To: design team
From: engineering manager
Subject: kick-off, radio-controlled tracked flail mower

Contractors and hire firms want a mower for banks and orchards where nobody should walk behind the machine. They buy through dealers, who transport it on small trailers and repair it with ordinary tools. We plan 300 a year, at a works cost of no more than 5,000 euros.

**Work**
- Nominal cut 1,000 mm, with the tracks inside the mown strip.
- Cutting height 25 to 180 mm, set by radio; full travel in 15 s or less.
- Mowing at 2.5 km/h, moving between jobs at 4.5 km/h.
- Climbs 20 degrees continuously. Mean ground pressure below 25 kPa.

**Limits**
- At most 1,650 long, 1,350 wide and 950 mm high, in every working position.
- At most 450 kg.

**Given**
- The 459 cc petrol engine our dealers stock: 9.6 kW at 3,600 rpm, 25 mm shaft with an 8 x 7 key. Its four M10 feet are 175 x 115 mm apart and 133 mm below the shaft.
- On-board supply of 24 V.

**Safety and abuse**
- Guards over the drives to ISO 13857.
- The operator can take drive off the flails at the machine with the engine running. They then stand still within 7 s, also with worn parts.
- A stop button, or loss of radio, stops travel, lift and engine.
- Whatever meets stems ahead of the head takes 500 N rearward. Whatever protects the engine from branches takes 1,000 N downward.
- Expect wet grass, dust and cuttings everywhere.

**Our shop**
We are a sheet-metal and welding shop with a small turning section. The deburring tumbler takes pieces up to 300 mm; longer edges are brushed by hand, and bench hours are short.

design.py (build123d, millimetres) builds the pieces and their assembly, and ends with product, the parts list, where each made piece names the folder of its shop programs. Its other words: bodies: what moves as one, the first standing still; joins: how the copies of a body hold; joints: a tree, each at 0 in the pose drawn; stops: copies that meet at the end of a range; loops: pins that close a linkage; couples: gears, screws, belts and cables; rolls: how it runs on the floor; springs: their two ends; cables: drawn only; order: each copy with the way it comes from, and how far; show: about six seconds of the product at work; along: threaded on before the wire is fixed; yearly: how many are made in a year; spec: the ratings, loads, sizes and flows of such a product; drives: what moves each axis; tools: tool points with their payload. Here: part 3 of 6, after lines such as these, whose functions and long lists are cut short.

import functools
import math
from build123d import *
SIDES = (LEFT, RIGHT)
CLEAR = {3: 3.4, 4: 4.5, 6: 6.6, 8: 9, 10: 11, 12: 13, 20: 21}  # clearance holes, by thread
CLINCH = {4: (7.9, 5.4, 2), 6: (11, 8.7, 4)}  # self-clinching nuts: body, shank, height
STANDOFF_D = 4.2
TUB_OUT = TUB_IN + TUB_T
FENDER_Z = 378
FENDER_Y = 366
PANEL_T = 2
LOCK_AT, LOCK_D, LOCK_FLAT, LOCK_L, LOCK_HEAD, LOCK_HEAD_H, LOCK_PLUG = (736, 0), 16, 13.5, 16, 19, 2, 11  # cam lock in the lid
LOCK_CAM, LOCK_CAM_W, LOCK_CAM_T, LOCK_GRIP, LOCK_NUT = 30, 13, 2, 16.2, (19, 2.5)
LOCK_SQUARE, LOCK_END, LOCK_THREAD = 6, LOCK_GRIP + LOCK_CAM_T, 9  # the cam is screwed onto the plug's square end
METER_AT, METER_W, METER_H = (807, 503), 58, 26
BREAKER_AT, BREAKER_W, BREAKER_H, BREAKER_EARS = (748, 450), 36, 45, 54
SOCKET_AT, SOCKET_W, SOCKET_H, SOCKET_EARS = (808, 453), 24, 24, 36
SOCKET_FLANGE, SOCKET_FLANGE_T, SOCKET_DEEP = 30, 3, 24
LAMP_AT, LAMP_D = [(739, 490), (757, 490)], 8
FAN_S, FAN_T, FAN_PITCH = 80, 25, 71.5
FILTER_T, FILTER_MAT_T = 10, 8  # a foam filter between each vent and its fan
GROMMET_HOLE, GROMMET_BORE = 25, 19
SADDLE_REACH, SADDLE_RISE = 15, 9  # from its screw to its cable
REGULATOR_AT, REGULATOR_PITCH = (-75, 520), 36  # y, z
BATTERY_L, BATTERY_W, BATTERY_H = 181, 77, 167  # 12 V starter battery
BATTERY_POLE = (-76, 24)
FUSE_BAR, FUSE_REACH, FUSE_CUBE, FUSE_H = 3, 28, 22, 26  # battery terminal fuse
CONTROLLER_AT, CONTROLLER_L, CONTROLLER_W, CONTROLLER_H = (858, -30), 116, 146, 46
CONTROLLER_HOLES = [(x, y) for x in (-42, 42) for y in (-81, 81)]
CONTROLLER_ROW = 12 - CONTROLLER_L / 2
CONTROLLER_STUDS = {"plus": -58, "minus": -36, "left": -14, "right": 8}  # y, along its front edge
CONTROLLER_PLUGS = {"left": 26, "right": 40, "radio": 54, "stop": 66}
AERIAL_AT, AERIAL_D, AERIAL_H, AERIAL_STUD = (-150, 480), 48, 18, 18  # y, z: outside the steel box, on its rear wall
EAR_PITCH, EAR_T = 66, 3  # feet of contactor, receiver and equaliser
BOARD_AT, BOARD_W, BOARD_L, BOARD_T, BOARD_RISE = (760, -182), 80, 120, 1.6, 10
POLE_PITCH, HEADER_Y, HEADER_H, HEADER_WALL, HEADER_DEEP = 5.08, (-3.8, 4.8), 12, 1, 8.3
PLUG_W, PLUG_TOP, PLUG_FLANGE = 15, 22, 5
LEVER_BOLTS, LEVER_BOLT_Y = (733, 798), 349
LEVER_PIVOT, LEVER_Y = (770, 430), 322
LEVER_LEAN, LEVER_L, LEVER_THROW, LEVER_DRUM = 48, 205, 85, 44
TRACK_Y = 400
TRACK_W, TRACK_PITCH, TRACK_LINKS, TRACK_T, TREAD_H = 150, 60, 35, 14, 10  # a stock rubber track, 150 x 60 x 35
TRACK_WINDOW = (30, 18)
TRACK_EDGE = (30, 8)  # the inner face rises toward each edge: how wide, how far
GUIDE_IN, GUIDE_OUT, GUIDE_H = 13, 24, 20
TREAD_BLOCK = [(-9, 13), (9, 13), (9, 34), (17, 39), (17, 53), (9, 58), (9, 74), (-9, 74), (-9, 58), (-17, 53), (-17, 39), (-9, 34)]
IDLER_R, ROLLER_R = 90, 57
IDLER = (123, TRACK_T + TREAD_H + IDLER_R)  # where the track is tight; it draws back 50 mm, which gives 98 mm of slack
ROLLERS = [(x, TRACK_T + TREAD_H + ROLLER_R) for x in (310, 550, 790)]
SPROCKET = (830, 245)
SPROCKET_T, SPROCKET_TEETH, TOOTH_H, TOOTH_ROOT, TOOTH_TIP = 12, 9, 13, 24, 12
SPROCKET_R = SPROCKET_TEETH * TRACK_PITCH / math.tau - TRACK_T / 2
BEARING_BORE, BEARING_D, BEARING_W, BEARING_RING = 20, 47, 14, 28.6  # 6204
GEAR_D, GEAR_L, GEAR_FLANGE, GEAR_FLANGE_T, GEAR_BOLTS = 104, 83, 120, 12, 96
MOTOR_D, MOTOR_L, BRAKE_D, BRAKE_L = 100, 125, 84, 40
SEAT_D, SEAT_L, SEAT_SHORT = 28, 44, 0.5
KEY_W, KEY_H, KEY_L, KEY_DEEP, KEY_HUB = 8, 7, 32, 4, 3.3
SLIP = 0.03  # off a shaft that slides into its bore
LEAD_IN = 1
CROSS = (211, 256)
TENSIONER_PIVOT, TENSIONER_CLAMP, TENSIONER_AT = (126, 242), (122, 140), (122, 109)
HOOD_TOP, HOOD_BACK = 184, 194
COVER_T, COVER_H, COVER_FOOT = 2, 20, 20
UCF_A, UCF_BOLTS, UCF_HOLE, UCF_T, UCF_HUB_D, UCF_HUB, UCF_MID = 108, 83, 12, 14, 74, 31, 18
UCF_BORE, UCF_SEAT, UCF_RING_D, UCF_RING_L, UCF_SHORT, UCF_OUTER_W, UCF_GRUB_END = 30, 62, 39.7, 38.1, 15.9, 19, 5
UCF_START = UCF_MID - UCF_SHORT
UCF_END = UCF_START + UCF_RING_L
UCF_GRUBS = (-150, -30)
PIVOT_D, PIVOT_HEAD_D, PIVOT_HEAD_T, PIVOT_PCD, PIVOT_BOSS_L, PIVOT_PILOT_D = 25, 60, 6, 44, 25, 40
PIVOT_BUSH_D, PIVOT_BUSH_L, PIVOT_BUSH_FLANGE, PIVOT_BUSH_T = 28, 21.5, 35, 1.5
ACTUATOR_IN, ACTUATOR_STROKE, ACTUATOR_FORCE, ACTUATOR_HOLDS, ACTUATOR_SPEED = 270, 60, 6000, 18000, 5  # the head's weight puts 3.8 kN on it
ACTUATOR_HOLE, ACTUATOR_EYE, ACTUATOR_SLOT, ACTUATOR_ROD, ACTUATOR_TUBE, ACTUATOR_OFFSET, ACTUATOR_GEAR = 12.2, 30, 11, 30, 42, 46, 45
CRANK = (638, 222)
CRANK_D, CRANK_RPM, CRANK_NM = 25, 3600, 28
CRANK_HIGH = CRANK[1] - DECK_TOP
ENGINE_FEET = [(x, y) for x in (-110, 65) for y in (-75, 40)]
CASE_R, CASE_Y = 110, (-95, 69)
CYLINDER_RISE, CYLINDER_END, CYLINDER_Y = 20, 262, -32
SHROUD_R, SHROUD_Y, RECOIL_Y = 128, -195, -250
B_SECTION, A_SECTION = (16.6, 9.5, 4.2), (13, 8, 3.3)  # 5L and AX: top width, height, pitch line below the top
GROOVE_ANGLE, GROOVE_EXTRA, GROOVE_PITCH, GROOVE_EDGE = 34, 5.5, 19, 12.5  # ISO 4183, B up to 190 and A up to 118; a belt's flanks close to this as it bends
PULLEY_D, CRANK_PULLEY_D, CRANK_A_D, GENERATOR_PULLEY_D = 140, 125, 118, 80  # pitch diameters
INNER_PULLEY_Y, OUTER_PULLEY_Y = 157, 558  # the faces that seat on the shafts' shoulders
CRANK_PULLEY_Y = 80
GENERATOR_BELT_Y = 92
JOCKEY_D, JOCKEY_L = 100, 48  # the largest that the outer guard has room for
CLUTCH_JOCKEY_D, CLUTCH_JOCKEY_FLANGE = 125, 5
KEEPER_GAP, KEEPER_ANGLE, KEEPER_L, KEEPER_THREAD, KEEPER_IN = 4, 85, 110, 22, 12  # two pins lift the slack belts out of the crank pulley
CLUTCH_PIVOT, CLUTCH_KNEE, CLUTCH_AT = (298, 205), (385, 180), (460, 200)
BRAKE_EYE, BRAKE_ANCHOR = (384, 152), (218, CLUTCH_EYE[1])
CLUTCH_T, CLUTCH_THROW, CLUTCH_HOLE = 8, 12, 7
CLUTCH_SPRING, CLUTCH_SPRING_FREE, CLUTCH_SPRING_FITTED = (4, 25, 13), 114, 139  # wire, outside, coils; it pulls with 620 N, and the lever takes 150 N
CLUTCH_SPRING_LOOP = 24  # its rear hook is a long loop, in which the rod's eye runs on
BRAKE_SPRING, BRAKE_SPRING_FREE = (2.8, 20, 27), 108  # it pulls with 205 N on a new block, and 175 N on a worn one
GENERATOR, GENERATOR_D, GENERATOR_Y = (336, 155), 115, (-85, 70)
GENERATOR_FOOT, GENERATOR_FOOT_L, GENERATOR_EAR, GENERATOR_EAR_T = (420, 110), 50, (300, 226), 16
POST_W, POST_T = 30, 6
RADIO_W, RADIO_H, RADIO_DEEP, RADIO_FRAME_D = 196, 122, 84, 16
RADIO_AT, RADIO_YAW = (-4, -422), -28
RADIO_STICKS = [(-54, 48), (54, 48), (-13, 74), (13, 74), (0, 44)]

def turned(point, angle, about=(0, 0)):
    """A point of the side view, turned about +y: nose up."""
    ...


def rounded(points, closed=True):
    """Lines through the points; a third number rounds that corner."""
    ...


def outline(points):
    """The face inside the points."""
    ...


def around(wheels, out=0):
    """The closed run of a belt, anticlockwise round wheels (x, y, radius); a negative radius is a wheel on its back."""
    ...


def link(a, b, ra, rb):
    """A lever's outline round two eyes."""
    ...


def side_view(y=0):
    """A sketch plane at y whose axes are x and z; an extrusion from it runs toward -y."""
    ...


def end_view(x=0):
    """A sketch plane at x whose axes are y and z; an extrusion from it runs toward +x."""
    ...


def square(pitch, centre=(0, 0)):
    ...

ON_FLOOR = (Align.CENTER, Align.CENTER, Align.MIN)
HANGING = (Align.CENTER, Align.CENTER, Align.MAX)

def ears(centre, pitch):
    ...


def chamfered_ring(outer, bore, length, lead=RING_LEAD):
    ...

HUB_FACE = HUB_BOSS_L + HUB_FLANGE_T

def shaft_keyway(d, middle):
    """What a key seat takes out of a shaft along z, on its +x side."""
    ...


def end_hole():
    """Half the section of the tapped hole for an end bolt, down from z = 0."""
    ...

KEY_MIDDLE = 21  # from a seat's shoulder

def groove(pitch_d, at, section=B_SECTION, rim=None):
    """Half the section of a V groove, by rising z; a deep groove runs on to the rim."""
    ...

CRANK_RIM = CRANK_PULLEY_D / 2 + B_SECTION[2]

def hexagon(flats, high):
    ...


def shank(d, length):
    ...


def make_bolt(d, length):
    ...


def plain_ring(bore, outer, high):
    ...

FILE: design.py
def make_belt_keeper():
    with BuildPart() as keeper:
        add(make_bolt(8, KEEPER_L))
        with Locations((0, 0, KEEPER_THREAD - KEEPER_L)):
            add(plain_ring(8 - 2 * SLIP, 10, KEEPER_L - KEEPER_THREAD), mode=Mode.SUBTRACT)  # the belts meet the plain shank
    return keeper.part


def hook_seat(spring, hole, t):
    """From the middle of a hole in a plate of thickness t to the inside of the spring's hook that hangs in it."""
    hook = spring[1] / 2 - spring[0]
    return hole / 2 - hook + math.sqrt(hook**2 - t**2 / 4) - 0.03

def hooked_spring(wire, outside, coils, fitted, loop=0):
    """Stretched to its fitted length inside the hooks, along z from 0. The far hook is longer by loop, and runs back as far."""
    r, inside = (outside - wire) / 2, outside / 2 - wire
    first = 2 * inside + 2
    pitch = (fitted - 2 * first - loop) / coils
    turn = Edge.make_helix(pitch, pitch, r, (0, 0, first)).rotate(Axis.Z, 90)
    coil = Wire([turn.translate((0, 0, k * pitch)) for k in range(coils)])
    with BuildPart() as spring:
        with BuildSketch(Plane(coil @ 0, z_dir=coil % 0)):
            Circle(wire / 2)
        sweep(path=coil, is_frenet=True)
        for root, middle, back in ((first, inside, 0), (fitted - first - loop, fitted - inside, loop)):
            with Locations((0, r, root)):
                Sphere(wire / 2 + 0.1)
            with BuildLine(end_view()) as hook:
                leg = Line((r, root), (r, middle))
                TangentArc((r, middle), (-r, middle), tangent=leg % 1)
                if back:
                    Line((-r, middle), (-r, middle - back))
            with BuildSketch(Plane((0, r, root))):
                Circle(wire / 2)
            sweep(path=hook.line)
    return spring.part


def make_clutch_spring():
    return hooked_spring(*CLUTCH_SPRING, CLUTCH_SPRING_FITTED, CLUTCH_SPRING_LOOP)


BRAKE_SPRING_FITTED = math.dist(BRAKE_ANCHOR, BRAKE_EYE) - hook_seat(BRAKE_SPRING, CLEAR[10], POST_T) - hook_seat(BRAKE_SPRING, CLUTCH_HOLE, CLUTCH_T)


def make_brake_spring():
    return hooked_spring(*BRAKE_SPRING, BRAKE_SPRING_FITTED)


def make_clinch_nut(d):
    across, neck, high = CLINCH[d]
    with BuildPart() as nut:
        Cylinder(across / 2, high, align=ON_FLOOR)
        Cylinder(neck / 2, 0.9, align=HANGING)
        Hole(d / 2)
    return nut.part


def make_standoff():
    return plain_ring(3, STANDOFF_D, BOARD_RISE)


def make_bearing_inner_ring():
    return plain_ring(BEARING_BORE, BEARING_RING, BEARING_W)


def make_bearing_outer_ring():
    return chamfered_ring(BEARING_D, BEARING_RING + 0.2, BEARING_W, 0.3)


def make_key():
    with BuildPart() as key:
        with BuildSketch():
            SlotOverall(KEY_L, KEY_W)
        extrude(amount=KEY_H)
    return key.part


def make_pivot_bush():
    with BuildPart() as bush:
        Cylinder(PIVOT_BUSH_FLANGE / 2, PIVOT_BUSH_T, align=ON_FLOOR)
        Cylinder(PIVOT_BUSH_D / 2, PIVOT_BUSH_L - PIVOT_BUSH_T, align=HANGING)
        chamfer(bush.edges().group_by(Axis.Z)[0], 0.6)
        Hole(PIVOT_D / 2 + 0.02)
    return bush.part


def make_grommet(panel, hole=GROMMET_HOLE, bore=GROMMET_BORE):
    with BuildPart() as grommet:
        for z, lip in ((1, 2.5), (-panel - 1, 1.2)):
            with Locations((0, 0, z)):
                Cylinder(hole / 2 + lip, 2)
        fillet(grommet.edges().filter_by(GeomType.CIRCLE), 0.8)
        Cylinder(hole / 2, panel, align=HANGING)
        Hole(bore / 2)
    return grommet.part


UCF_CAP_SEAT, UCF_CAP_BEAD, UCF_CAP_STEP, UCF_CAP_H = 24, 0.6, 43, 62


def make_flange_bearing_housing():
    with BuildPart() as housing:
        with BuildSketch():
            RectangleRounded(UCF_A, UCF_A, (UCF_A - UCF_BOLTS) / 2)
        extrude(amount=UCF_T)
        fillet(housing.edges().group_by(Axis.Z)[-1], 1.5)
        with Locations((0, 0, UCF_T)):
            Cone(UCF_HUB_D / 2 + 4, UCF_HUB_D / 2 + 2, UCF_CAP_SEAT - UCF_T, align=ON_FLOOR)
        Cylinder(UCF_HUB_D / 2, UCF_HUB, align=ON_FLOOR)
        with Locations((0, 0, UCF_CAP_SEAT)):
            add(plain_ring(UCF_HUB_D - 2 * UCF_CAP_BEAD, UCF_HUB_D + 2, 3), mode=Mode.SUBTRACT)  # the cap snaps in here
        with Locations(Location((0, 0, UCF_MID + 1), (90, 0, 0))):  # grease nipple
            Cylinder(3.5, UCF_HUB_D / 2 + 8, align=ON_FLOOR)
            Cylinder(2.2, UCF_HUB_D / 2 + 14, align=ON_FLOOR)
        with Locations((0, 0, UCF_MID)):
            Sphere(UCF_SEAT / 2 + 0.05, mode=Mode.SUBTRACT)
        Cylinder(UCF_SEAT / 2 + 4, UCF_MID - UCF_OUTER_W / 2, align=ON_FLOOR, mode=Mode.SUBTRACT)
        with Locations(*square(UCF_BOLTS)):
            Hole(UCF_HOLE / 2)
    return housing.part


def make_flange_bearing_outer_ring():
    with BuildPart() as ring:
        with Locations((0, 0, UCF_MID)):
            Sphere(UCF_SEAT / 2)
            Cylinder(UCF_SEAT, UCF_OUTER_W, mode=Mode.INTERSECT)
        Hole(UCF_RING_D / 2 + 0.05)
    return ring.part


def grub_seat(angle, r):
    return Rot(0, 0, angle) * Location((r, 0, UCF_END - UCF_GRUB_END), (0, 90, 0))


def make_flange_bearing_inner_ring():
    with BuildPart() as ring:
        with Locations((0, 0, UCF_START)):
            add(chamfered_ring(UCF_RING_D, UCF_BORE, UCF_RING_L, 0.6))
        with Locations(*[grub_seat(angle, UCF_BORE / 2) for angle in UCF_GRUBS]):
            Cylinder(3, 12, mode=Mode.SUBTRACT)
    return ring.part


def make_bearing_cap():
    r = UCF_HUB_D / 2
    with BuildPart() as cap:
        with BuildSketch(Plane.XZ):
            add(outline([(r + 0.05, UCF_CAP_SEAT + 3), (r - UCF_CAP_BEAD + 0.05, UCF_CAP_SEAT + 2.9), (r + 0.05, UCF_CAP_SEAT), (r + 2, UCF_CAP_SEAT),
                (r + 2, UCF_HUB + 4, 1), (r - 5, UCF_HUB + 4), (r - 5.5, UCF_CAP_STEP, 2), (r - 11, UCF_CAP_STEP), (r - 12, UCF_CAP_H, 3), (0, UCF_CAP_H),
                (0, UCF_CAP_H - 2), (r - 14, UCF_CAP_H - 2), (r - 13, UCF_CAP_STEP - 2), (r - 7.5, UCF_CAP_STEP - 2), (r - 7, UCF_HUB + 2), (r + 0.05, UCF_HUB + 2)]))
        revolve(axis=Axis.Z)
    return cap.part


# ---------------------------------------------------------------- belts and tracks


def endless(wheels, section):
    """A band round the wheels; its section is given outward from their rims, and across."""
    run = around(wheels)
    start, way = run.edges()[0] @ 0, run.edges()[0] % 0
    with BuildPart() as band:
        with BuildSketch(Plane(start, x_dir=(way.Y, -way.X, 0), z_dir=way)):
            add(outline(section))
        sweep(path=run)
    return band.part


def v_belt(wheels, section):
    wide, high, above = section
    top, low = wide / 2 - 0.03, wide / 2 - 0.03 - high * math.tan(math.radians(GROOVE_ANGLE / 2))
    return endless(wheels, [(above, -top), (above, top), (above - high, low), (above - high, -low)])


BELT_BACK = B_SECTION[2] + 0.02
ENGINE_BELT = [(*CROSS, PULLEY_D / 2), (*CLUTCH_AT, -CLUTCH_JOCKEY_D / 2 - BELT_BACK), (*CRANK, CRANK_PULLEY_D / 2)]
ROTOR_BELT = [(0, 0, PULLEY_D / 2), (*TENSIONER_AT, -JOCKEY_D / 2 - BELT_BACK), (*CROSS, PULLEY_D / 2)]
GENERATOR_BELT = [(*GENERATOR, GENERATOR_PULLEY_D / 2), (*CRANK, CRANK_A_D / 2)]
TRACK_WHEELS = [(*IDLER, IDLER_R), (*ROLLERS[-1], ROLLER_R), (*SPROCKET, SPROCKET_R)]
TRACK_LINE = around(TRACK_WHEELS, TRACK_T / 2)
SPROCKET_WRAP = next(e for e in TRACK_LINE.edges().filter_by(GeomType.CIRCLE) if (e.arc_center - Vector(SPROCKET)).length < 1)
TOOTH_ANGLE = math.degrees(math.atan2((SPROCKET_WRAP @ 0.5).Y - SPROCKET[1], (SPROCKET_WRAP @ 0.5).X - SPROCKET[0]))


def make_engine_belt():
    return v_belt(ENGINE_BELT, B_SECTION)


def make_rotor_belt():
    return v_belt(ROTOR_BELT, B_SECTION)


def make_generator_belt():
    return v_belt(GENERATOR_BELT, A_SECTION)


def track_links(shift, out):
    """A plane at each link, whose z points out of the loop; link 0 is the window on the sprocket's middle tooth."""
    first, planes = TRACK_LINE.param_at_point(SPROCKET_WRAP @ 0.5), []
    for k in range(TRACK_LINKS):
        along = (first + (k + shift) / TRACK_LINKS) % 1
        way = TRACK_LINE % along
        planes.append(Plane(TRACK_LINE @ along, x_dir=way, z_dir=(way.Y, -way.X, 0)).offset(out))
    return planes


def make_track():
    """Rubber over steel cores: guide horns on each core, a window between two cores, and two staggered rows of tread blocks."""
    with BuildPart() as horn:
        with BuildSketch(side_view()):
            add(outline([(-12, 0), (12, 0), (5, -GUIDE_H - 3), (-5, -GUIDE_H - 3)]))
        extrude(amount=(GUIDE_OUT - GUIDE_IN) / 2, both=True)
    blocks = [extrude(outline([(x, s * y) for x, y in TREAD_BLOCK]), TREAD_H + 7, taper=8) for s in SIDES]
    half = [(0, TRACK_W / 2 - TRACK_EDGE[0]), (TRACK_EDGE[1], TRACK_W / 2), (TRACK_T, TRACK_W / 2)]
    with BuildPart() as track:
        add(endless(TRACK_WHEELS, half + [(r, -y) for r, y in half[::-1]]))
        add([at * block for block, shift in zip(blocks, (0.25, 0.75)) for at in track_links(shift, TRACK_T / 2 - 4)])
        extrude(Face(around(TRACK_WHEELS, TRACK_T + TREAD_H)), TRACK_W, both=True, mode=Mode.INTERSECT)
        add([at * Pos(0, s * (GUIDE_IN + GUIDE_OUT) / 2) * horn.part for at in track_links(0.5, 3 - TRACK_T / 2) for s in SIDES])
        with Locations(*track_links(0, 0)):
            Box(*TRACK_WINDOW, 2 * TRACK_T, mode=Mode.SUBTRACT)
    return track.part


def make_jockey_hub():
    with BuildPart() as hub:
        Cylinder(10, JOCKEY_L)
        Cylinder(14, SEAT_L / 2)
        Hole(5.25)
    return hub.part


def jockey_rim(d, flange):
    """A pressed steel rim on a web, round the bearings' seat."""
    r, end, seat = d / 2, SEAT_L / 2, SEAT_L / 4 + 0.1
    edge = [(r + flange, end), (r + flange, end - 1.5), (r, end - 2.5)] if flange else [(r - 1, end), (r, end - 1)]
    half = [(14.1, seat), (10.1, seat), (10.1, seat + 3), (20, seat + 3), (20, 2), (r - 2.5, 2), (r - 2.5, end), *edge]
    return turned_part(half + [(x, -z) for x, z in half[::-1]])


def make_jockey_rim():
    return jockey_rim(JOCKEY_D, 0)


def make_clutch_jockey_rim():
    return jockey_rim(CLUTCH_JOCKEY_D, CLUTCH_JOCKEY_FLANGE)


# ---------------------------------------------------------------- travel gear motor: z = 0 on the tub's side

HUB_Y = TRACK_Y - SPROCKET_T / 2 - HUB_FACE
GEAR_SHOULDER = HUB_Y - TUB_OUT
GEAR_SHAFT_D, CARRIER_D, CARRIER_Z, MOTOR_SHAFT_D, MAGNET_D = 35, 84, (-76, -40), 14, 56
BRAKE_Z = -GEAR_L - MOTOR_L
GLANDS = {"power": (BRAKE_Z - 11, 13), "signal": (BRAKE_Z - 28, 5)}  # place along the axis, cable
GLAND_R = 50


def turned_part(profile):
    with BuildPart() as part:
        with BuildSketch(Plane.XZ):
            add(outline(profile))
        revolve(axis=Axis.Z)
    return part.part


def make_gearbox():
    bore, room = GEAR_SHAFT_D / 2 + 0.1, CARRIER_D / 2 + 0.5
    with BuildPart() as case:
        with BuildSketch():
            RectangleRounded(GEAR_FLANGE, GEAR_FLANGE, 12)
        extrude(amount=GEAR_FLANGE_T)
        add(turned_part([(0, -GEAR_L), (GEAR_D / 2, -GEAR_L), (GEAR_D / 2, 0), (42, 0), (42, GEAR_FLANGE_T + 8), (36, GEAR_SHOULDER - 8),
            (33, GEAR_SHOULDER - 5), (0, GEAR_SHOULDER - 5)]))
        add(turned_part([(0, -GEAR_L), (MOTOR_SHAFT_D / 2 + 0.1, -GEAR_L), (MOTOR_SHAFT_D / 2 + 0.1, CARRIER_Z[0] - 0.2), (room, CARRIER_Z[0] - 0.2),
            (room, CARRIER_Z[1] + 0.2), (bore, CARRIER_Z[1] + 0.2), (bore, GEAR_SHOULDER), (0, GEAR_SHOULDER)]), mode=Mode.SUBTRACT)
        with Locations(*square(GEAR_BOLTS)):
            Hole(CLEAR[10] / 2)
    return case.part


def make_gearbox_shaft():
    r, seat, end = GEAR_SHAFT_D / 2, (SEAT_D - SLIP) / 2, GEAR_SHOULDER + SEAT_L - SEAT_SHORT
    with BuildPart() as shaft:
        add(turned_part([(0, CARRIER_Z[0]), (CARRIER_D / 2, CARRIER_Z[0]), (CARRIER_D / 2, CARRIER_Z[1]), (r, CARRIER_Z[1]), (r, GEAR_SHOULDER),
            (seat, GEAR_SHOULDER), (seat, end - LEAD_IN), (seat - LEAD_IN, end), *[(x, end + z) for x, z in end_hole()]]))
        add(shaft_keyway(SEAT_D, GEAR_SHOULDER + KEY_MIDDLE), mode=Mode.SUBTRACT)
    return shaft.part


def make_travel_motor():
    with BuildPart() as stator:
        with Locations((0, 0, BRAKE_Z)):
            Cylinder(MOTOR_D / 2, MOTOR_L, align=ON_FLOOR)
        with Locations((0, 0, BRAKE_Z + MOTOR_L / 2)):
            with PolarLocations(MOTOR_D / 2, 16):
                Box(8, 8, MOTOR_L - 24, mode=Mode.SUBTRACT)
            Cylinder(MAGNET_D / 2 + 0.5, MOTOR_L - 23.6, mode=Mode.SUBTRACT)
        Hole(MOTOR_SHAFT_D / 2 + 0.1)
    return stator.part


def make_travel_motor_rotor():
    with BuildPart() as rotor:
        with Locations((0, 0, BRAKE_Z + MOTOR_L / 2)):
            Cylinder(MAGNET_D / 2, MOTOR_L - 24)
        with Locations((0, 0, CARRIER_Z[0] - 0.5)):
            Cylinder(MOTOR_SHAFT_D / 2, MOTOR_L + BRAKE_L - 6, align=HANGING)
    return rotor.part


def make_travel_brake():
    with BuildPart() as brake:
        with Locations((0, 0, BRAKE_Z)):
            Cylinder(BRAKE_D / 2, BRAKE_L, align=HANGING)
        fillet(brake.edges().group_by(Axis.Z)[0], 3)
        for z, d in GLANDS.values():
            with Locations(Location((0, 0, z), (0, -90, 0))):
                Cylinder(d / 2 + 3, GLAND_R, align=ON_FLOOR)
        with BuildSketch(Plane.XY.offset(BRAKE_Z - BRAKE_L)):  # hand release, toward the hatch; it is drawn standing
            add(link((0, 0), (GLAND_R - 6, 0), 12, 5))
        extrude(amount=-8)
        with Locations((0, 0, BRAKE_Z)):
            Cylinder(MOTOR_SHAFT_D / 2 + 0.1, BRAKE_L - 6, align=HANGING, mode=Mode.SUBTRACT)
    return brake.part


# ---------------------------------------------------------------- lift actuator: from its upper pin, along +z

ACTUATOR_LOW = ACTUATOR_EYE / 2 + 4
ACTUATOR_DECK = ACTUATOR_LOW + ACTUATOR_GEAR


def make_actuator_housing():
    top = ACTUATOR_IN - 24
    with BuildPart() as housing:
        with BuildSketch(Plane.XY.offset(ACTUATOR_LOW)):
            with Locations((-ACTUATOR_OFFSET / 2, 0)):
                RectangleRounded(ACTUATOR_OFFSET + 52, 52, 12)
        extrude(amount=ACTUATOR_GEAR)
        with Locations((-ACTUATOR_OFFSET, 0, ACTUATOR_DECK)):
            Cylinder(23, 92, align=ON_FLOOR)  # motor
        fillet(housing.edges().group_by(Axis.Z)[-1], 3)
        Box(ACTUATOR_EYE, ACTUATOR_EYE, ACTUATOR_LOW, align=ON_FLOOR)
        Cylinder(ACTUATOR_EYE / 2, ACTUATOR_EYE, rotation=(90, 0, 0))
        Cylinder(ACTUATOR_HOLE / 2, ACTUATOR_EYE, rotation=(90, 0, 0), mode=Mode.SUBTRACT)
        Box(2 * ACTUATOR_EYE, ACTUATOR_SLOT, ACTUATOR_EYE, mode=Mode.SUBTRACT)
        with Locations((0, 0, ACTUATOR_DECK)):
            Cylinder(ACTUATOR_TUBE / 2, top - ACTUATOR_DECK, align=ON_FLOOR)
        with Locations((0, 0, top)):
            Cylinder(ACTUATOR_TUBE / 2 + 1.5, 14, align=HANGING)  # end cap with the wiper
        with Locations((0, 0, ACTUATOR_DECK - 2)):
            Cylinder(ACTUATOR_ROD / 2 + 0.15, ACTUATOR_IN, align=ON_FLOOR, mode=Mode.SUBTRACT)
    return housing.part


def make_actuator_rod():
    with BuildPart() as rod:
        with Locations((0, 0, ACTUATOR_DECK)):
            Cylinder(ACTUATOR_ROD / 2, ACTUATOR_IN + ACTUATOR_ROD / 2 - ACTUATOR_DECK, align=ON_FLOOR)
        chamfer(rod.edges().group_by(Axis.Z)[-1], 2)
        with Locations((0, 0, ACTUATOR_IN)):
            Cylinder(ACTUATOR_HOLE / 2, 2 * ACTUATOR_ROD, rotation=(90, 0, 0), mode=Mode.SUBTRACT)
            Box(2 * ACTUATOR_ROD, ACTUATOR_SLOT, 36, mode=Mode.SUBTRACT)
    return rod.part


# ---------------------------------------------------------------- engine: about its crankshaft, the cylinder toward -x

CYLINDER = Plane((0, CYLINDER_Y, 0), x_dir=(0, 1, 0), z_dir=(-math.cos(math.radians(CYLINDER_RISE)), 0, math.sin(math.radians(CYLINDER_RISE))))
TANK = ((-96, 136), (-208, 92), (166, 284))
TANK_SEAM, TANK_CAP, TANK_VENT = 210, (90, -145), (-10, -125)
AIR_BOX = ((-263, -124), (-238, -118), (168, 308))
AIR_BASE = ((-260, -163), (-232, -118), (64, 168))
MUFFLER = ((-293, -128), (-64, 104), (176, 302))
MUFFLER_PORT = (26, 240)
STARTER, STARTER_R = (-170, -88), 34
SWITCH_BOX = ((96, 134), (10, 60), (20, 72))
CRANK_JOURNAL = 30
CRANK_KEY_Y = 130
KEEPERS = [turned((CRANK_RIM + KEEPER_GAP + 4, 0), angle - KEEPER_ANGLE) for angle in (0, 180)]
PLUG_CAP, OIL_FILLER = 222, (84, 52, -82)  # along the cylinder; x, y, z


def block(size, r=0):
    """A box between its limits along x, y and z, with all its edges rounded."""
    with BuildPart() as box:
        with Locations(tuple((a + b) / 2 for a, b in size)):
            Box(*[b - a for a, b in size])
        if r:
            fillet(box.edges(), r)
    return box.part


def make_engine_block():
    near, far = CASE_Y
    with BuildPart() as case:
        with BuildSketch(side_view(far)):
            Circle(CASE_R)
            add(outline([(-130, -CRANK_HIGH), (92, -CRANK_HIGH), (92, 20 - CRANK_HIGH), (80, -60), (-100, -40), (-130, 20 - CRANK_HIGH)]))
        extrude(amount=far - near)
        with BuildSketch(CYLINDER.offset(60)):
            RectangleRounded(96, 92, 20)
        extrude(amount=CYLINDER_END - 60)
        with BuildSketch(*[CYLINDER.offset(at) for at in range(128, 250, 11)]):  # cooling fins
            RectangleRounded(2 * (CYLINDER_Y - near), 120, 14)
        extrude(amount=4)
        add(block(((-235, -185), (AIR_BASE[1][1], -70), (70, 118))))  # carburettor
        with Locations((-195, 10, 100)):
            Cylinder(19, MUFFLER[2][0] - 100, align=ON_FLOOR)  # exhaust elbow
        for x in (-50, 45):
            add(block(((x - 12, x + 12), (-80, 55), (80, TANK[2][0]))))  # tank stays
        with Locations(Location(CYLINDER) * Location((-18, 0, PLUG_CAP), (90, 0, 0))):  # spark plug's cap
            Cylinder(9, 84, align=ON_FLOOR)
        with Locations(Location(OIL_FILLER, (0, 50, 0))):
            Cylinder(12, 22, align=ON_FLOOR)
            Box(20, 5, 34, align=ON_FLOOR)
        with BuildSketch(side_view(far)):
            with PolarLocations(CASE_R - 12, 7, 10):
                RegularPolygon(7, 6)
            Circle(30)
        extrude(amount=-5)
        with Locations(side_view(far + 5)):
            Cylinder(CRANK_JOURNAL / 2 + 0.1, far - near - 10, align=ON_FLOOR, mode=Mode.SUBTRACT)
        with Locations(side_view(CYLINDER_Y)):
            Cylinder(60, 60.4, mode=Mode.SUBTRACT)
        with Locations(*[(x, y, -CRANK_HIGH) for x, y in ENGINE_FEET]):
            Cylinder(5, 26, align=ON_FLOOR, mode=Mode.SUBTRACT)
        with BuildSketch(side_view(far)):
            with Locations(*KEEPERS):
                Circle(4)
        extrude(amount=KEEPER_IN + 6, mode=Mode.SUBTRACT)
    return case.part


def make_engine_crankshaft():
    r, seat, end = CRANK_JOURNAL / 2, (CRANK_D - SLIP) / 2, INNER_PULLEY_Y - SEAT_SHORT
    with BuildPart() as shaft:  # along z, which is the machine's y
        add(turned_part([(0, CASE_Y[0] + 20), (r, CASE_Y[0] + 20), (r, CYLINDER_Y - 30), (55, CYLINDER_Y - 30), (55, CYLINDER_Y + 30), (r, CYLINDER_Y + 30),
            (r, CRANK_PULLEY_Y), (seat, CRANK_PULLEY_Y), (seat, end - LEAD_IN), (seat - LEAD_IN, end), *[(x, end + z) for x, z in end_hole()]]))
        add(shaft_keyway(CRANK_D, CRANK_KEY_Y), mode=Mode.SUBTRACT)
    return shaft.part


def make_engine_valve_cover():
    with BuildPart() as cover:
        with BuildSketch(CYLINDER.offset(CYLINDER_END)) as foot:
            Rectangle(112, 108)
            chamfer(foot.vertices(), 16)
        extrude(amount=7)
        with BuildSketch(CYLINDER.offset(CYLINDER_END + 7)) as dome:
            Rectangle(104, 100)
            chamfer(dome.vertices(), 18)
        extrude(amount=34, taper=12)
        fillet(cover.faces().sort_by(Axis(CYLINDER.origin, CYLINDER.z_dir))[-1].edges(), 5)
        with BuildSketch(CYLINDER.offset(CYLINDER_END + 7)):
            with GridLocations(92, 88, 2, 2):
                RegularPolygon(5, 6)
        extrude(amount=6)
    return cover.part


def make_engine_shroud():
    with BuildPart() as shroud:
        with BuildSketch(side_view(CASE_Y[0])):
            add(Face(around([(0, 0, SHROUD_R), (-125, 62, 36), (-130, -14, 30)])))
        extrude(amount=CASE_Y[0] - SHROUD_Y)
        fillet(shroud.faces().sort_by(Axis.Y)[0].edges(), 18)
        with BuildSketch(side_view(SHROUD_Y + 25)):  # throttle lever
            add(outline([(-70, 100), (-60, 100), (-60, 134), (40, 134), (40, 139), (-70, 139)]))
        extrude(amount=8)
        with BuildSketch(side_view(SHROUD_Y + 6)):  # bolt heads
            with Locations((-125, 62), (-130, -14)):
                RegularPolygon(6, 6)
        extrude(amount=11)
    return shroud.part


def make_engine_recoil():
    deep, rim, face = SHROUD_Y - RECOIL_Y, 102, 76
    with BuildPart() as recoil:  # along z, out from the shroud; -y is up
        with BuildSketch(Plane.XY.offset(deep)) as front:
            RegularPolygon(face + 12, 6)
            fillet(front.vertices(), 30)
        extrude(amount=-deep, taper=-22)
        Cone(rim - 8, rim - 14, deep, align=ON_FLOOR, mode=Mode.INTERSECT)
        fillet(recoil.faces().sort_by(Axis.Z)[-1].edges(), 10)
        Cylinder(rim, 7, align=ON_FLOOR)
        with Locations((0, 0, 24)):
            with PolarLocations(rim - 12, 30):
                Box(16, 8, 24, mode=Mode.SUBTRACT)
        with BuildSketch(Plane.XY.offset(deep)):  # air slots round the badge
            with Locations(*[(s * 50, y) for s in SIDES for y in (-20, -7, 6, 19, 32)]):
                SlotOverall(24, 6)
            with Locations(*[(x, y) for x in (-32, -19, -6, 6, 19, 32) for y in (-49, 49)]):
                SlotOverall(20, 6, rotation=90)
        extrude(amount=-5, mode=Mode.SUBTRACT)
        with BuildSketch(Plane.XY.offset(deep)):
            RectangleRounded(58, 62, 8)
        extrude(amount=2)
        with BuildSketch(Plane.XY.offset(6)):
            with PolarLocations(rim - 5, 4, 5):
                RegularPolygon(5, 6)
        extrude(amount=5)
        with Locations(Location((-48, -72, 40), (0, 0, 8))):  # rope guide and grip
            Box(60, 18, 22)
            with Locations((-44, 0, 4)):
                Box(34, 14, 14)
            with Locations((-64, 0, 4)):
                Cylinder(9, 44)
    return recoil.part


def make_engine_tank():
    (x0, x1), (y0, y1), (z0, z1) = TANK
    middle = ((x0 + x1) / 2, (y0 + y1) / 2)
    with BuildPart() as tank:
        for high in (z1 - TANK_SEAM, z0 - TANK_SEAM):
            with BuildSketch(Plane.XY.offset(TANK_SEAM)):
                with Locations(middle):
                    RectangleRounded(x1 - x0, y1 - y0, 36)
            extrude(amount=high, taper=4 if high > 0 else 10)
        fillet(tank.edges().group_by(Axis.Z)[-1], 20)
        fillet(tank.edges().group_by(Axis.Z)[0], 12)
        with BuildSketch(Plane.XY.offset(TANK_SEAM)):
            with Locations(middle):
                RectangleRounded(x1 - x0 + 12, y1 - y0 + 12, 42)
        extrude(amount=2, both=True)
        with Locations((*TANK_CAP, z1)):  # the filler neck stands in a dish
            Cone(34, 42, 4, align=HANGING, mode=Mode.SUBTRACT)
        with Locations((*TANK_CAP, z1 - 4)):
            Cylinder(27, 12, align=ON_FLOOR)
        with BuildSketch(Plane.XY.offset(z1 + 8)):  # filler cap
            with Locations(TANK_CAP):
                Circle(37)
                with PolarLocations(42, 8):
                    Circle(9, mode=Mode.SUBTRACT)
        extrude(amount=20)
        with BuildSketch(Plane.XY.offset(z1)):  # a pressed pad under the vent valve
            with Locations((TANK_VENT[0] - 12, TANK_VENT[1] - 14)):
                RectangleRounded(84, 84, 20)
        extrude(amount=4, taper=50)
        with Locations((*TANK_VENT, z1 + 3)):  # vent valve
            Cylinder(20, 6, align=ON_FLOOR)
            Cylinder(8, 12, align=ON_FLOOR)
    return tank.part


def make_engine_air_cleaner():
    (x0, x1), (y0, y1), (z0, z1) = AIR_BOX
    with BuildPart() as box:
        with BuildSketch(Plane.XY.offset(z0)):
            with Locations(((x0 + x1) / 2, (y0 + y1) / 2)):
                RectangleRounded(x1 - x0, y1 - y0, 18)
        extrude(amount=z1 - z0, taper=1.5)
        fillet(box.edges().group_by(Axis.Z)[-1], 13)
        with BuildSketch(Plane.XY.offset(z0 + 10)):  # the lid's rim
            with Locations(((x0 + x1) / 2, (y0 + y1) / 2)):
                RectangleRounded(x1 - x0 + 6, y1 - y0 + 6, 21)
        extrude(amount=9)
        with BuildSketch(Plane.XY.offset(z0)):
            with Locations((sum(AIR_BASE[0]) / 2, sum(AIR_BASE[1]) / 2)):
                RectangleRounded(*[AIR_BASE[k][1] - AIR_BASE[k][0] for k in (0, 1)], 14)
        extrude(amount=AIR_BASE[2][0] - z0)
        fillet(box.edges().group_by(Axis.Z)[0], 10)
        add(block(((x0 + 14, x1 - 14), (y0 - 6, y0 + 10), (z0 + 22, z1 - 16)), 5))  # the lid's raised panel
        add(block(((x0 - 9, x0 + 5), (y0 + 36, y1 - 36), (z0 + 2, z0 + 30)), 3))  # latch
        for y in (y0 + 36, y1 - 39):  # the ribs that the latch lies between
            add(block(((x0 - 6, x0 + 8), (y, y + 3), (z0 - 14, z0 + 34)), 1))
        add(block(((x0 - 1, x0 + 8), (y0 + 20, y0 + 24), (AIR_BASE[2][0] + 12, z1 - 16)), 1))  # the bead down lid and base
        add(block(((x0 + 30, x0 + 90), (y0 + 2, y0 + 12), (z0 - 58, z0 - 30)), 2))  # choke and fuel tap plate
        with BuildSketch(side_view(AIR_BASE[1][0] + 2)):
            with Locations((x0 + 24, z0 - 80), (x0 + 72, z0 - 80)):
                RegularPolygon(7, 6)
        extrude(amount=8)
    return box.part


def make_engine_muffler():
    (x0, x1), (y0, y1), (z0, z1) = MUFFLER
    with BuildPart() as shield:
        with BuildSketch(side_view(y1)):
            add(outline([(x0, z0, 8), (x1, z0, 8), (x1, z1, 14), (x0 + 22, z1, 8), (x0, z1 - 20, 8)]))
        extrude(amount=y1 - y0)
        fillet(shield.faces().filter_by(Axis.Y).edges(), 7)
        with Locations(*[Location((x0 + 11, y, z1 - 10), (0, -42, 0)) for y in range(y0 + 24, y1 - 16, 15)]):
            Box(18, 7, 8, mode=Mode.SUBTRACT)  # louvres of the heat shield
        with BuildSketch(end_view(x0)):
            with Locations(*[(MUFFLER_PORT[0] + s * 52, z) for s in SIDES for z in range(z0 + 22, z1 - 28, 13)]):
                SlotOverall(26, 5)
        extrude(amount=3, mode=Mode.SUBTRACT)
        with BuildSketch(side_view(y0), side_view(y1 - 3)):
            with Locations(*[((x0 + x1) / 2 + s * 36, z) for s in SIDES for z in range(z0 + 22, z1 - 16, 14)]):
                SlotOverall(56, 6)
        extrude(amount=-3, mode=Mode.SUBTRACT)
        with Locations(Location((x0, *MUFFLER_PORT), (0, -90, 0))):
            Cylinder(30, 6)
            Cylinder(23, 16, mode=Mode.SUBTRACT)
            Cylinder(15, 20)
            Cylinder(13, 50, mode=Mode.SUBTRACT)
        with Locations((x0 + 62, MUFFLER_PORT[0], z1)):  # a screw in its dish, and a pressed recess behind it
            Cone(12, 24, 6, align=HANGING, mode=Mode.SUBTRACT)
            with Locations((58, 0, 0)):
                Box(34, 64, 6, mode=Mode.SUBTRACT)
        with BuildSketch(Plane.XY.offset(z1 - 6)):
            with Locations((x0 + 62, MUFFLER_PORT[0])):
                RegularPolygon(5, 6)
        extrude(amount=4)
        with BuildSketch(side_view(y0), side_view(y1 + 4)):
            with Locations(((x0 + x1) / 2, (z0 + z1) / 2)):
                RegularPolygon(5, 6)
        extrude(amount=4)
        with BuildSketch(end_view(x0)):  # the corner is cut back for the plug spanner
            add(outline([(y0, z0), (y0 + 44, z0), (y0 + 24, z0 + 44), (y0, z0 + 44)]))
        extrude(amount=10, mode=Mode.SUBTRACT)
    return shield.part


def make_engine_switch_box():
    with BuildPart() as box:  # the starter's solenoid and the ignition's terminals, insulated from the crankcase
        add(block(SWITCH_BOX))
        with Locations(side_view()):
            Cylinder(CASE_R, 2 * SWITCH_BOX[1][1] + 2, mode=Mode.SUBTRACT)
    return box.part


def make_engine_starter():
    with BuildPart() as starter:
        with BuildSketch(side_view(-60)):
            with Locations(STARTER):
                Circle(STARTER_R)
        extrude(amount=125)
        fillet(starter.edges().filter_by(GeomType.CIRCLE), 6)
        with BuildSketch(side_view(-185)):  # through bolts
            with Locations(STARTER):
                with PolarLocations(STARTER_R - 13, 2, 30):
                    RegularPolygon(5, 6)
        extrude(amount=4)
        add(block(((STARTER[0], -130), (CASE_Y[0], -70), (-CRANK_HIGH + 5, -CRANK_HIGH + 20))))
    return starter.part


# ---------------------------------------------------------------- generator: about its axis

GENERATOR_SHAFT = 17


def from_generator(point):
    return point[0] - GENERATOR[0], point[1] - GENERATOR[1]


def make_generator():
    near, far = GENERATOR_Y
    with BuildPart() as case:
        with BuildSketch(side_view(far)):
            Circle(GENERATOR_D / 2)
        extrude(amount=far - near)
        fillet(case.faces().sort_by(Axis.Y)[0].edges(), 10)
        with BuildSketch(side_view(far - 60), side_view(near + 50)):
            with PolarLocations(GENERATOR_D / 2, 20):
                Rectangle(10, 7)
        extrude(amount=24, mode=Mode.SUBTRACT)
        for eye, deep, hole in ((GENERATOR_FOOT, GENERATOR_FOOT_L, 10.5), (GENERATOR_EAR, GENERATOR_EAR_T, 8)):
            with BuildSketch(side_view(far)):
                add(link((0, 0), from_generator(eye), 30, 12))
                with Locations(from_generator(eye)):
                    Circle(hole / 2, mode=Mode.SUBTRACT)
            extrude(amount=deep)
        with Locations(side_view(far)):
            Cylinder(GENERATOR_SHAFT / 2 + 0.1, far - near - 15, align=ON_FLOOR, mode=Mode.SUBTRACT)
        with Locations(side_view(0)):
            Cylinder(40.5, 70.4, mode=Mode.SUBTRACT)
    return case.part


def make_generator_rotor():
    r, rim, y = GENERATOR_SHAFT / 2, GENERATOR_PULLEY_D / 2 + A_SECTION[2], GENERATOR_BELT_Y
    start = GENERATOR_Y[0] + 18
    return turned_part([(0, start), (r, start), (r, -35), (40, -35), (40, 35), (r, 35), (r, y - 10), (rim, y - 10), *groove(GENERATOR_PULLEY_D, y, A_SECTION),
        (rim, y + 10), (12, y + 10), (12, y + 16), (0, y + 16)])


# ---------------------------------------------------------------- clutch lever: about its pivot

LEVER_BOX = ((-52, 85), (-17, 16), (FENDER_Z - LEVER_PIVOT[1], 54))
LEVER_ROD, LEVER_KNOB = 10, 50
LEVER_SWITCH = ((LEVER_BOX[0][1], LEVER_BOX[0][1] + 14), (-10, 10), (-40, -20))  # closed while the lever is let go


def make_lever_box():
    (x0, x1), (_, y1), (z0, _) = LEVER_BOX
    ends = [turned((side * (LEVER_ROD / 2 + 0.05), up), lean) for side, lean, ups in ((1, LEVER_LEAN, (0, 140)), (-1, LEVER_LEAN - LEVER_THROW, (140, 0))) for up in ups]
    with BuildPart() as box:
        add(block(LEVER_BOX))
        fillet(box.edges().filter_by(Axis.Y).group_by(Axis.Z)[-1], 8)
        add(block(((x0, x1), (y1, FENDER_Y - LEVER_Y - 3), (z0, z0 + 4))))
        with BuildSketch(side_view()):
            add(outline(ends))
            Circle(LEVER_DRUM + 4)
            with Locations((x0 / 2, LEVER_DRUM)):
                Rectangle(-x0, 8)  # the cable's way
        extrude(amount=6.1, both=True, mode=Mode.SUBTRACT)
        with BuildSketch(side_view(y1)):
            RegularPolygon(8, 6)
        extrude(amount=-5)
        with BuildSketch(side_view(y1)):  # rivets
            with Locations((x1 - 14, 24), (x1 - 14, -24)):
                Circle(4)
        extrude(amount=-2)
        add(block(LEVER_SWITCH))
        with Locations(*[(x - LEVER_PIVOT[0], LEVER_BOLT_Y - LEVER_Y, z0) for x in LEVER_BOLTS]):
            Hole(CLEAR[8] / 2)
    return box.part


def make_lever():
    with BuildPart() as lever:
        Cylinder(LEVER_DRUM, 12, rotation=(90, 0, 0))
        Cylinder(LEVER_ROD / 2, LEVER_L - LEVER_KNOB, align=ON_FLOOR)
    return lever.part


def make_lever_knob():
    return turned_part([(0, LEVER_L - LEVER_KNOB), (7, LEVER_L - LEVER_KNOB), (13, LEVER_L, 8), (0, LEVER_L)])


# ---------------------------------------------------------------- electrics; panel parts have z = 0 on the panel's face

STUD_H, LAMP_L = 10, 16
BATTERY_POSTS = [(BATTERY_POLE[0], s * BATTERY_POLE[1], BATTERY_H + STUD_H) for s in SIDES]
CONTACTOR_H, RECEIVER_H, EQUALISER_H, AERIAL_SOCKET = 62, 18, 30, (16, -8)
BREAKER_BODY = (62, 50)
REGULATOR, REGULATOR_RIM = (110, 66, 30), 5
STOP_COLLAR, STOP_COLLAR_H, STOP_HEAD, STOP_RISE, STOP_TRAVEL, STOP_DEEP = 29.5, 8, 36, 30, 4, 47

def make_battery():
    with BuildPart() as battery:
        Box(BATTERY_L, BATTERY_W, BATTERY_H, align=ON_FLOOR)
        fillet(battery.edges(), 3)
        with Locations(*[(BATTERY_POLE[0], s * BATTERY_POLE[1], BATTERY_H) for s in SIDES]):
            Box(14, 14, STUD_H, align=ON_FLOOR)
        with Locations(*BATTERY_POSTS):
            Hole(3, 14)
    return battery.part


def make_terminal_fuse():
    with BuildPart() as fuse:  # its bar goes under the post's screw, and the lead goes under its cap
        with BuildSketch():
            add(link((0, 0), (FUSE_REACH, 0), 7, 7))
            Circle(CLEAR[6] / 2, mode=Mode.SUBTRACT)
        extrude(amount=FUSE_BAR)
        with Locations((FUSE_REACH, 0)):
            Box(FUSE_CUBE, FUSE_CUBE, FUSE_H - 12, align=ON_FLOOR)
            Cylinder(7.5, FUSE_H, align=ON_FLOOR)
    return fuse.part


def make_controller():
    with BuildPart() as case:
        Box(CONTROLLER_L, CONTROLLER_W, CONTROLLER_H, align=ON_FLOOR)
        Box(CONTROLLER_L, CONTROLLER_W + 30, EAR_T, align=ON_FLOOR)
        with Locations((16, 0, CONTROLLER_H)):
            with GridLocations(0, 10, 1, 14):
                Box(80, 3, 16, align=ON_FLOOR)
        with Locations(*CONTROLLER_HOLES):
            Hole(CLEAR[4] / 2)
    return case.part


def make_controller_terminals():
    with BuildPart() as strip:  # it insulates the studs and plugs from the case and from each other
        with Locations((CONTROLLER_ROW, 0, CONTROLLER_H)):
            Box(20, CONTROLLER_W - 2, EAR_T, align=ON_FLOOR)
            for spots, d in ((CONTROLLER_STUDS, 14), (CONTROLLER_PLUGS, 9)):
                with Locations(*[(0, y) for y in spots.values()]):
                    Cylinder(d / 2, STUD_H, align=ON_FLOOR)
    return strip.part


def eared_base(wide):
    with BuildPart() as base:
        with BuildSketch():
            RectangleRounded(EAR_PITCH + 14, wide, 5)
            with Locations(*ears((0, 0), EAR_PITCH)):
                Circle(CLEAR[4] / 2, mode=Mode.SUBTRACT)
        extrude(amount=EAR_T)
    return base.part


def make_board_socket(poles):
    near, far = HEADER_Y
    with BuildPart() as socket:  # about its row of pins
        with Locations((0, (near + far) / 2)):
            Box((poles + 2) * POLE_PITCH, far - near, HEADER_H, align=ON_FLOOR)
            with Locations((0, 0, HEADER_H)):
                Box(poles * POLE_PITCH, far - near - 2 * HEADER_WALL, HEADER_DEEP, align=HANGING, mode=Mode.SUBTRACT)
    return socket.part


def make_board_plug(poles):
    near, far = HEADER_Y
    with BuildPart() as plug:  # in its socket's place
        with Locations((0, (near + far) / 2, HEADER_H)):
            Box(poles * POLE_PITCH - 0.2, far - near - 2 * HEADER_WALL - 0.2, HEADER_DEEP - 0.2, align=HANGING)
            Box((poles + 2) * POLE_PITCH, far - near, PLUG_FLANGE, align=ON_FLOOR)
            with GridLocations((poles + 1) * POLE_PITCH, 0, 2, 1):  # flange screws
                Cylinder(2, PLUG_FLANGE + 2, align=ON_FLOOR)
        with Locations((0, far - PLUG_W / 2, HEADER_H)):
            Box(poles * POLE_PITCH, PLUG_W, PLUG_TOP - HEADER_H, align=ON_FLOOR)
        with Locations((0, 0, PLUG_TOP)):
            with GridLocations(POLE_PITCH, 0, poles, 1):  # the wires' mouths
                Box(3, 4, 7, align=HANGING, mode=Mode.SUBTRACT)
    return plug.part


def make_contactor():
    with BuildPart() as contactor:
        add(eared_base(30))
        Cylinder(23, CONTACTOR_H, align=ON_FLOOR)
        with Locations(*[(0, s * 12, CONTACTOR_H) for s in SIDES]):
            Cylinder(6, STUD_H, align=ON_FLOOR)
        with Locations((0, -12, CONTACTOR_H + STUD_H)):
            Hole(3, 14)
        with Locations((12, 0, CONTACTOR_H)):
            Box(9, 30, 8, align=ON_FLOOR)  # precharge resistor
    return contactor.part


def make_receiver():
    with BuildPart() as receiver:
        add(eared_base(32))
        Box(48, 32, RECEIVER_H, align=ON_FLOOR)
        with Locations((*AERIAL_SOCKET, RECEIVER_H)):
            Cylinder(4, STUD_H, align=ON_FLOOR)
    return receiver.part


def make_aerial():
    with BuildPart() as aerial:  # its foot on z = 0
        Cylinder(AERIAL_D / 2, AERIAL_H, align=ON_FLOOR)
        fillet(aerial.edges().group_by(Axis.Z)[-1], 8)
        add(shank(12, AERIAL_STUD))
    return aerial.part


def make_equaliser():
    with BuildPart() as equaliser:
        add(eared_base(32))
        Box(48, 32, EQUALISER_H, align=ON_FLOOR)
    return equaliser.part


def make_regulator():
    wide, high, deep = REGULATOR
    with BuildPart() as regulator:  # its back on z = 0, its screws near the top edge
        with Locations((0, 18 - (high - REGULATOR_RIM) / 2)):
            Box(wide - 2 * REGULATOR_RIM, high - REGULATOR_RIM, deep, align=ON_FLOOR)
            with Locations((0, 0, deep)):
                with GridLocations(10, 0, 10, 1):
                    Box(5, high, 20, mode=Mode.SUBTRACT)
        with Locations(*ears((0, 0), REGULATOR_PITCH)):
            Cylinder(3, 14, align=ON_FLOOR, mode=Mode.SUBTRACT)
    return regulator.part


def make_regulator_terminals():
    wide, high, deep = REGULATOR
    with BuildPart() as rim:  # round three sides of the case; the leads leave through it
        with Locations((0, 18 - high / 2)):
            Box(wide, high, deep, align=ON_FLOOR)
            with Locations((0, REGULATOR_RIM)):
                Box(wide - 2 * REGULATOR_RIM, high, deep, align=ON_FLOOR, mode=Mode.SUBTRACT)
    return rim.part


def make_saddle():
    with BuildPart() as saddle:
        with Locations((0, -8)):
            Box(14, 34, 18, align=ON_FLOOR)
        with Locations((0, -SADDLE_REACH, SADDLE_RISE)):
            Cylinder(6.5, 14, rotation=(0, 90, 0), mode=Mode.SUBTRACT)
        Cylinder(3, 14, align=ON_FLOOR, mode=Mode.SUBTRACT)
    return saddle.part


def behind_panel(w, h, deep, pitch, nose):
    """A part that is screwed to the panel's back by two ears, with its nose through the cut-out."""
    with BuildPart() as part:
        with Locations((0, 0, -PANEL_T)):
            Box(w, h, deep, align=HANGING)
            Box(pitch + 12, 14, 6, align=HANGING)
            Box(*nose, align=ON_FLOOR)
        with Locations(*ears((0, 0), pitch)):
            Hole(2)
    return part.part


BREAKER_NOSE, BREAKER_THROW = 10, 60
BREAKER_DRUM = (0, -4, BREAKER_NOSE - 3)


def make_breaker():
    with BuildPart() as breaker:
        add(behind_panel(BREAKER_W, *BREAKER_BODY, BREAKER_EARS, (BREAKER_W, BREAKER_H, BREAKER_NOSE + PANEL_T)))
        with Locations(BREAKER_DRUM):
            Cylinder(7.1, BREAKER_W - 3.8, rotation=(0, 90, 0), mode=Mode.SUBTRACT)
        with Locations((0, 0, BREAKER_NOSE)):  # the seam between its poles
            Box(0.8, BREAKER_H, 2, mode=Mode.SUBTRACT)
    return breaker.part


def make_breaker_handle():
    with BuildPart() as handle:  # about its drum
        Cylinder(7, BREAKER_W - 4, rotation=(0, 90, 0))
        Box(BREAKER_W - 4, 4, 15, align=ON_FLOOR)
    return handle.part


def make_charge_socket():
    with BuildPart() as socket:
        with BuildSketch():  # flange, with a pointed ear at each side
            RectangleRounded(SOCKET_FLANGE, SOCKET_FLANGE, 4)
            for at in ears((0, 0), SOCKET_EARS):
                add(link((0, 0), at, SOCKET_FLANGE / 2 - 0.5, 5.5))
        extrude(amount=SOCKET_FLANGE_T)
        with Locations((0, 0, 2 * SOCKET_FLANGE_T)):
            Box(SOCKET_W, SOCKET_H, SOCKET_DEEP + 2 * SOCKET_FLANGE_T, align=HANGING)
            Box(SOCKET_W - 6, SOCKET_H - 8, 12, align=HANGING, mode=Mode.SUBTRACT)
        with Locations(*ears((0, 0), SOCKET_EARS)):
            Hole(CLEAR[4] / 2)
    return socket.part


def make_voltmeter():
    with BuildPart() as meter:
        Box(METER_W + 4, METER_H + 5, 3, align=ON_FLOOR)
        Box(METER_W, METER_H, 20, align=HANGING)
        with Locations((0, 0, 3)):
            Box(METER_W - 14, METER_H - 8, 1, mode=Mode.SUBTRACT)
        with BuildSketch(Plane.XZ):  # sprung barbs
            for s in SIDES:
                add(outline([(s * (METER_W / 2 - 1), -PANEL_T), (s * (METER_W / 2 + 0.7), -PANEL_T), (s * (METER_W / 2 - 1), -PANEL_T - 12)]))
        extrude(amount=4, both=True)
        with Locations(*[(s * (METER_W / 2 - 2), 0, -8) for s in SIDES]):
            Box(1.6, METER_H, 12, mode=Mode.SUBTRACT)
    return meter.part


def make_lamp():
    return turned_part([(0, -LAMP_L), (LAMP_D / 2, -LAMP_L), (LAMP_D / 2, 0), (LAMP_D / 2 + 1, 0), (LAMP_D / 2 + 1, 4, 3), (0, 4)])


def make_lamp_nut():
    with BuildPart() as nut:
        add(hexagon(10, 2.5))
        Hole(LAMP_D / 2)
    return nut.part


def make_stop_body():
    with BuildPart() as body:
        Cylinder(STOP_COLLAR / 2, STOP_COLLAR_H, align=ON_FLOOR)
        fillet(body.edges().group_by(Axis.Z)[-1], 1.2)
        Cylinder(11, 13, align=HANGING)
        with Locations((0, 0, STOP_COLLAR_H)):
            Cylinder(9.15, 2 * STOP_TRAVEL + 2, mode=Mode.SUBTRACT)
    return body.part


def make_stop_head():
    return turned_part([(0, STOP_COLLAR_H - 0.8), (9, STOP_COLLAR_H - 0.8), (9, STOP_RISE - 15), (STOP_HEAD / 2, STOP_RISE - 15, 1.5),
        (STOP_HEAD / 2, STOP_RISE, 7), (0, STOP_RISE)])


def make_stop_nut():
    with BuildPart() as nut:
        with Locations((0, 0, -PANEL_T - 3)):
            Cylinder(14.5, 6)
            with PolarLocations(14.5, 12):
                Cylinder(1.45, 6, mode=Mode.SUBTRACT)
        Hole(11)
    return nut.part


def make_stop_contacts():
    with BuildPart() as contacts:
        with Locations((0, 0, -13)):
            Box(STOP_COLLAR, STOP_COLLAR, 6, align=HANGING)
            with GridLocations(0, 10, 1, 2):
                Box(38, 9.7, STOP_DEEP - 13, align=HANGING)
    return contacts.part


def make_lock_barrel():
    with BuildPart() as barrel:
        Cylinder(LOCK_D / 2, LOCK_L, align=HANGING)
        Box(LOCK_D, LOCK_FLAT, 2 * LOCK_L, mode=Mode.INTERSECT)
        Cylinder(LOCK_HEAD / 2, LOCK_HEAD_H, align=ON_FLOOR)
        chamfer(barrel.edges().group_by(Axis.Z)[-1], 0.8)
        Hole(LOCK_PLUG / 2 + 0.05)
    return barrel.part


def make_lock_plug():
    with BuildPart() as plug:
        with Locations((0, 0, LOCK_HEAD_H)):
            Cylinder(LOCK_PLUG / 2, LOCK_HEAD_H + LOCK_GRIP, align=HANGING)
            Box(2.3, 6.8, 10, align=HANGING, mode=Mode.SUBTRACT)  # keyway
        with Locations((0, 0, -LOCK_END)):
            Box(LOCK_SQUARE, LOCK_SQUARE, LOCK_CAM_T, align=ON_FLOOR)
            Cylinder(2, LOCK_THREAD, align=ON_FLOOR, mode=Mode.SUBTRACT)
    return plug.part


def make_lock_cam():
    with BuildPart() as cam:  # it points along +x
        with BuildSketch(Plane.XY.offset(-LOCK_GRIP)):
            Circle(LOCK_CAM_W / 2)
            add(outline([(0, -LOCK_CAM_W / 2), (LOCK_CAM, -LOCK_CAM_W / 2, 3), (LOCK_CAM, LOCK_CAM_W / 2, 3), (0, LOCK_CAM_W / 2)]))
            Rectangle(LOCK_SQUARE + 0.1, LOCK_SQUARE + 0.1, mode=Mode.SUBTRACT)
        extrude(amount=-LOCK_CAM_T)
    return cam.part


def make_lock_nut():
    with BuildPart() as nut:
        add(hexagon(*LOCK_NUT))
        Hole(LOCK_D / 2)
    return nut.part


FAN_BORE, FAN_HUB = 76.4, 35


def make_fan_frame():
    with BuildPart() as frame:
        with BuildSketch(Plane.XY, Plane.XY.offset(FAN_T - 4)):
            RectangleRounded(FAN_S, FAN_S, 3.5)
        extrude(amount=4)
        Cylinder(FAN_S / 2 - 0.2, FAN_T, align=ON_FLOOR)
        Hole(FAN_BORE / 2)
        Cylinder(FAN_HUB / 2, 3, align=ON_FLOOR)
        Box(FAN_BORE + 1, 4, 3, align=ON_FLOOR)
        Box(4, FAN_BORE + 1, 3, align=ON_FLOOR)
        with Locations(*square(FAN_PITCH)):
            Hole(2.15)
    return frame.part


def make_filter_frame():
    with BuildPart() as frame:  # its grille on z = 0, toward the fan
        with BuildSketch():
            RectangleRounded(FAN_S, FAN_S, 3.5)
            Circle(FAN_BORE / 2, mode=Mode.SUBTRACT)
            with Locations(*square(FAN_PITCH)):
                Circle(CLEAR[4] / 2, mode=Mode.SUBTRACT)
        extrude(amount=FILTER_T)
        with Locations((0, 0, 0.5)):
            with PolarLocations(0, 3, angular_range=180):
                Box(FAN_BORE + 1, 2, FILTER_T - FILTER_MAT_T - 0.5, align=ON_FLOOR)
    return frame.part


def make_filter_mat():
    with BuildPart() as mat:
        with Locations((0, 0, FILTER_T)):
            Cylinder(FAN_BORE / 2, FILTER_MAT_T, align=HANGING)
    return mat.part


def make_fan_rotor():
    with BuildPart() as rotor:
        with Locations((0, 0, 3)):
            Cylinder(FAN_HUB / 2, FAN_T - 3.5, align=ON_FLOOR)
        with Locations((0, 0, 14)):
            with PolarLocations(25, 7):
                Box(22, 22, 1.2, rotation=(48, 0, 0))
    return rotor.part


# ---------------------------------------------------------------- transmitter: on its bottom edge, facing -y

RADIO_FACE = -RADIO_DEEP / 2
RADIO_PLACE = Location((*RADIO_AT, HOOD_TOP + COVER_H), (0, 0, RADIO_YAW))
RADIO_EYES = [(s * 58, RADIO_FACE + 4, 6) for s in SIDES]


@functools.cache
def make_transmitter_case():
    half, out = RADIO_W / 2, RADIO_FACE - 30
    hoop = [(0, 24), (-45, 24, 70), (-half - 18, -10, 20), (-half - 14, RADIO_H + 2, 44), (half + 14, RADIO_H + 2, 44), (half + 18, -10, 20), (45, 24, 70), (0, 24)]
    with BuildPart() as case:
        with BuildSketch(side_view(-RADIO_FACE)):
            with Locations((0, RADIO_H / 2)):
                RectangleRounded(RADIO_W, RADIO_H, 28)
        extrude(amount=RADIO_DEEP)
        fillet(case.faces().sort_by(Axis.Y)[-1].edges(), 14)
        add(block(((-62, 62), (out, 10), (RADIO_H - 5, RADIO_H + 12)), 6))
        with Locations((0, out + 30, RADIO_H + 12)):  # the name plate's recess
            Box(70, 22, 2, mode=Mode.SUBTRACT)
        for s in SIDES:
            with Locations(Location((s * 62, out, 13), (-90, 0, 0))):
                Cylinder(RADIO_FRAME_D / 2 - 3, 40, align=ON_FLOOR)
        guard = side_view(out) * Wire(rounded(hoop, closed=False))
        with BuildSketch(Plane(guard @ 0, z_dir=guard % 0)):
            Circle(RADIO_FRAME_D / 2)
        sweep(path=guard)
    return case.part


def make_transmitter_panel():
    with BuildPart() as panel:
        with BuildSketch(side_view(RADIO_FACE)):
            with Locations((0, RADIO_H / 2 + 6)):
                RectangleRounded(RADIO_W - 12, RADIO_H - 26, 22)
        extrude(amount=3)
        with BuildSketch(side_view(RADIO_FACE - 3)):  # gimbals
            with Locations(*RADIO_STICKS[:2]):
                Circle(25)
                RectangleRounded(30, 14, 3, mode=Mode.SUBTRACT)
        extrude(amount=3)
        with BuildSketch(side_view(RADIO_FACE - 3)):  # toggles
            with Locations(*[(x, RADIO_H - 26) for x in (-68, -44, -16, 16, 44, 68)]):
                Circle(4)
        extrude(amount=14, taper=6)
        with BuildSketch(side_view(RADIO_FACE - 3)):  # signal lamp, and the panel's screws
            with Locations((0, 61), *[(s * 78, z) for s in SIDES for z in (32, 102)]):
                Circle(3)
        extrude(amount=1.5)
    return panel.part


def make_transmitter_knob():
    return turned_part([(0, 0), (3, 0), (3, 10), (6, 10), (6, 22, 3), (0, 22)])


# Neck strap: its middle line in the head's frame, and the way of its width there
STRAP_W, STRAP_T = 28, 2  # it hangs clear of the ground
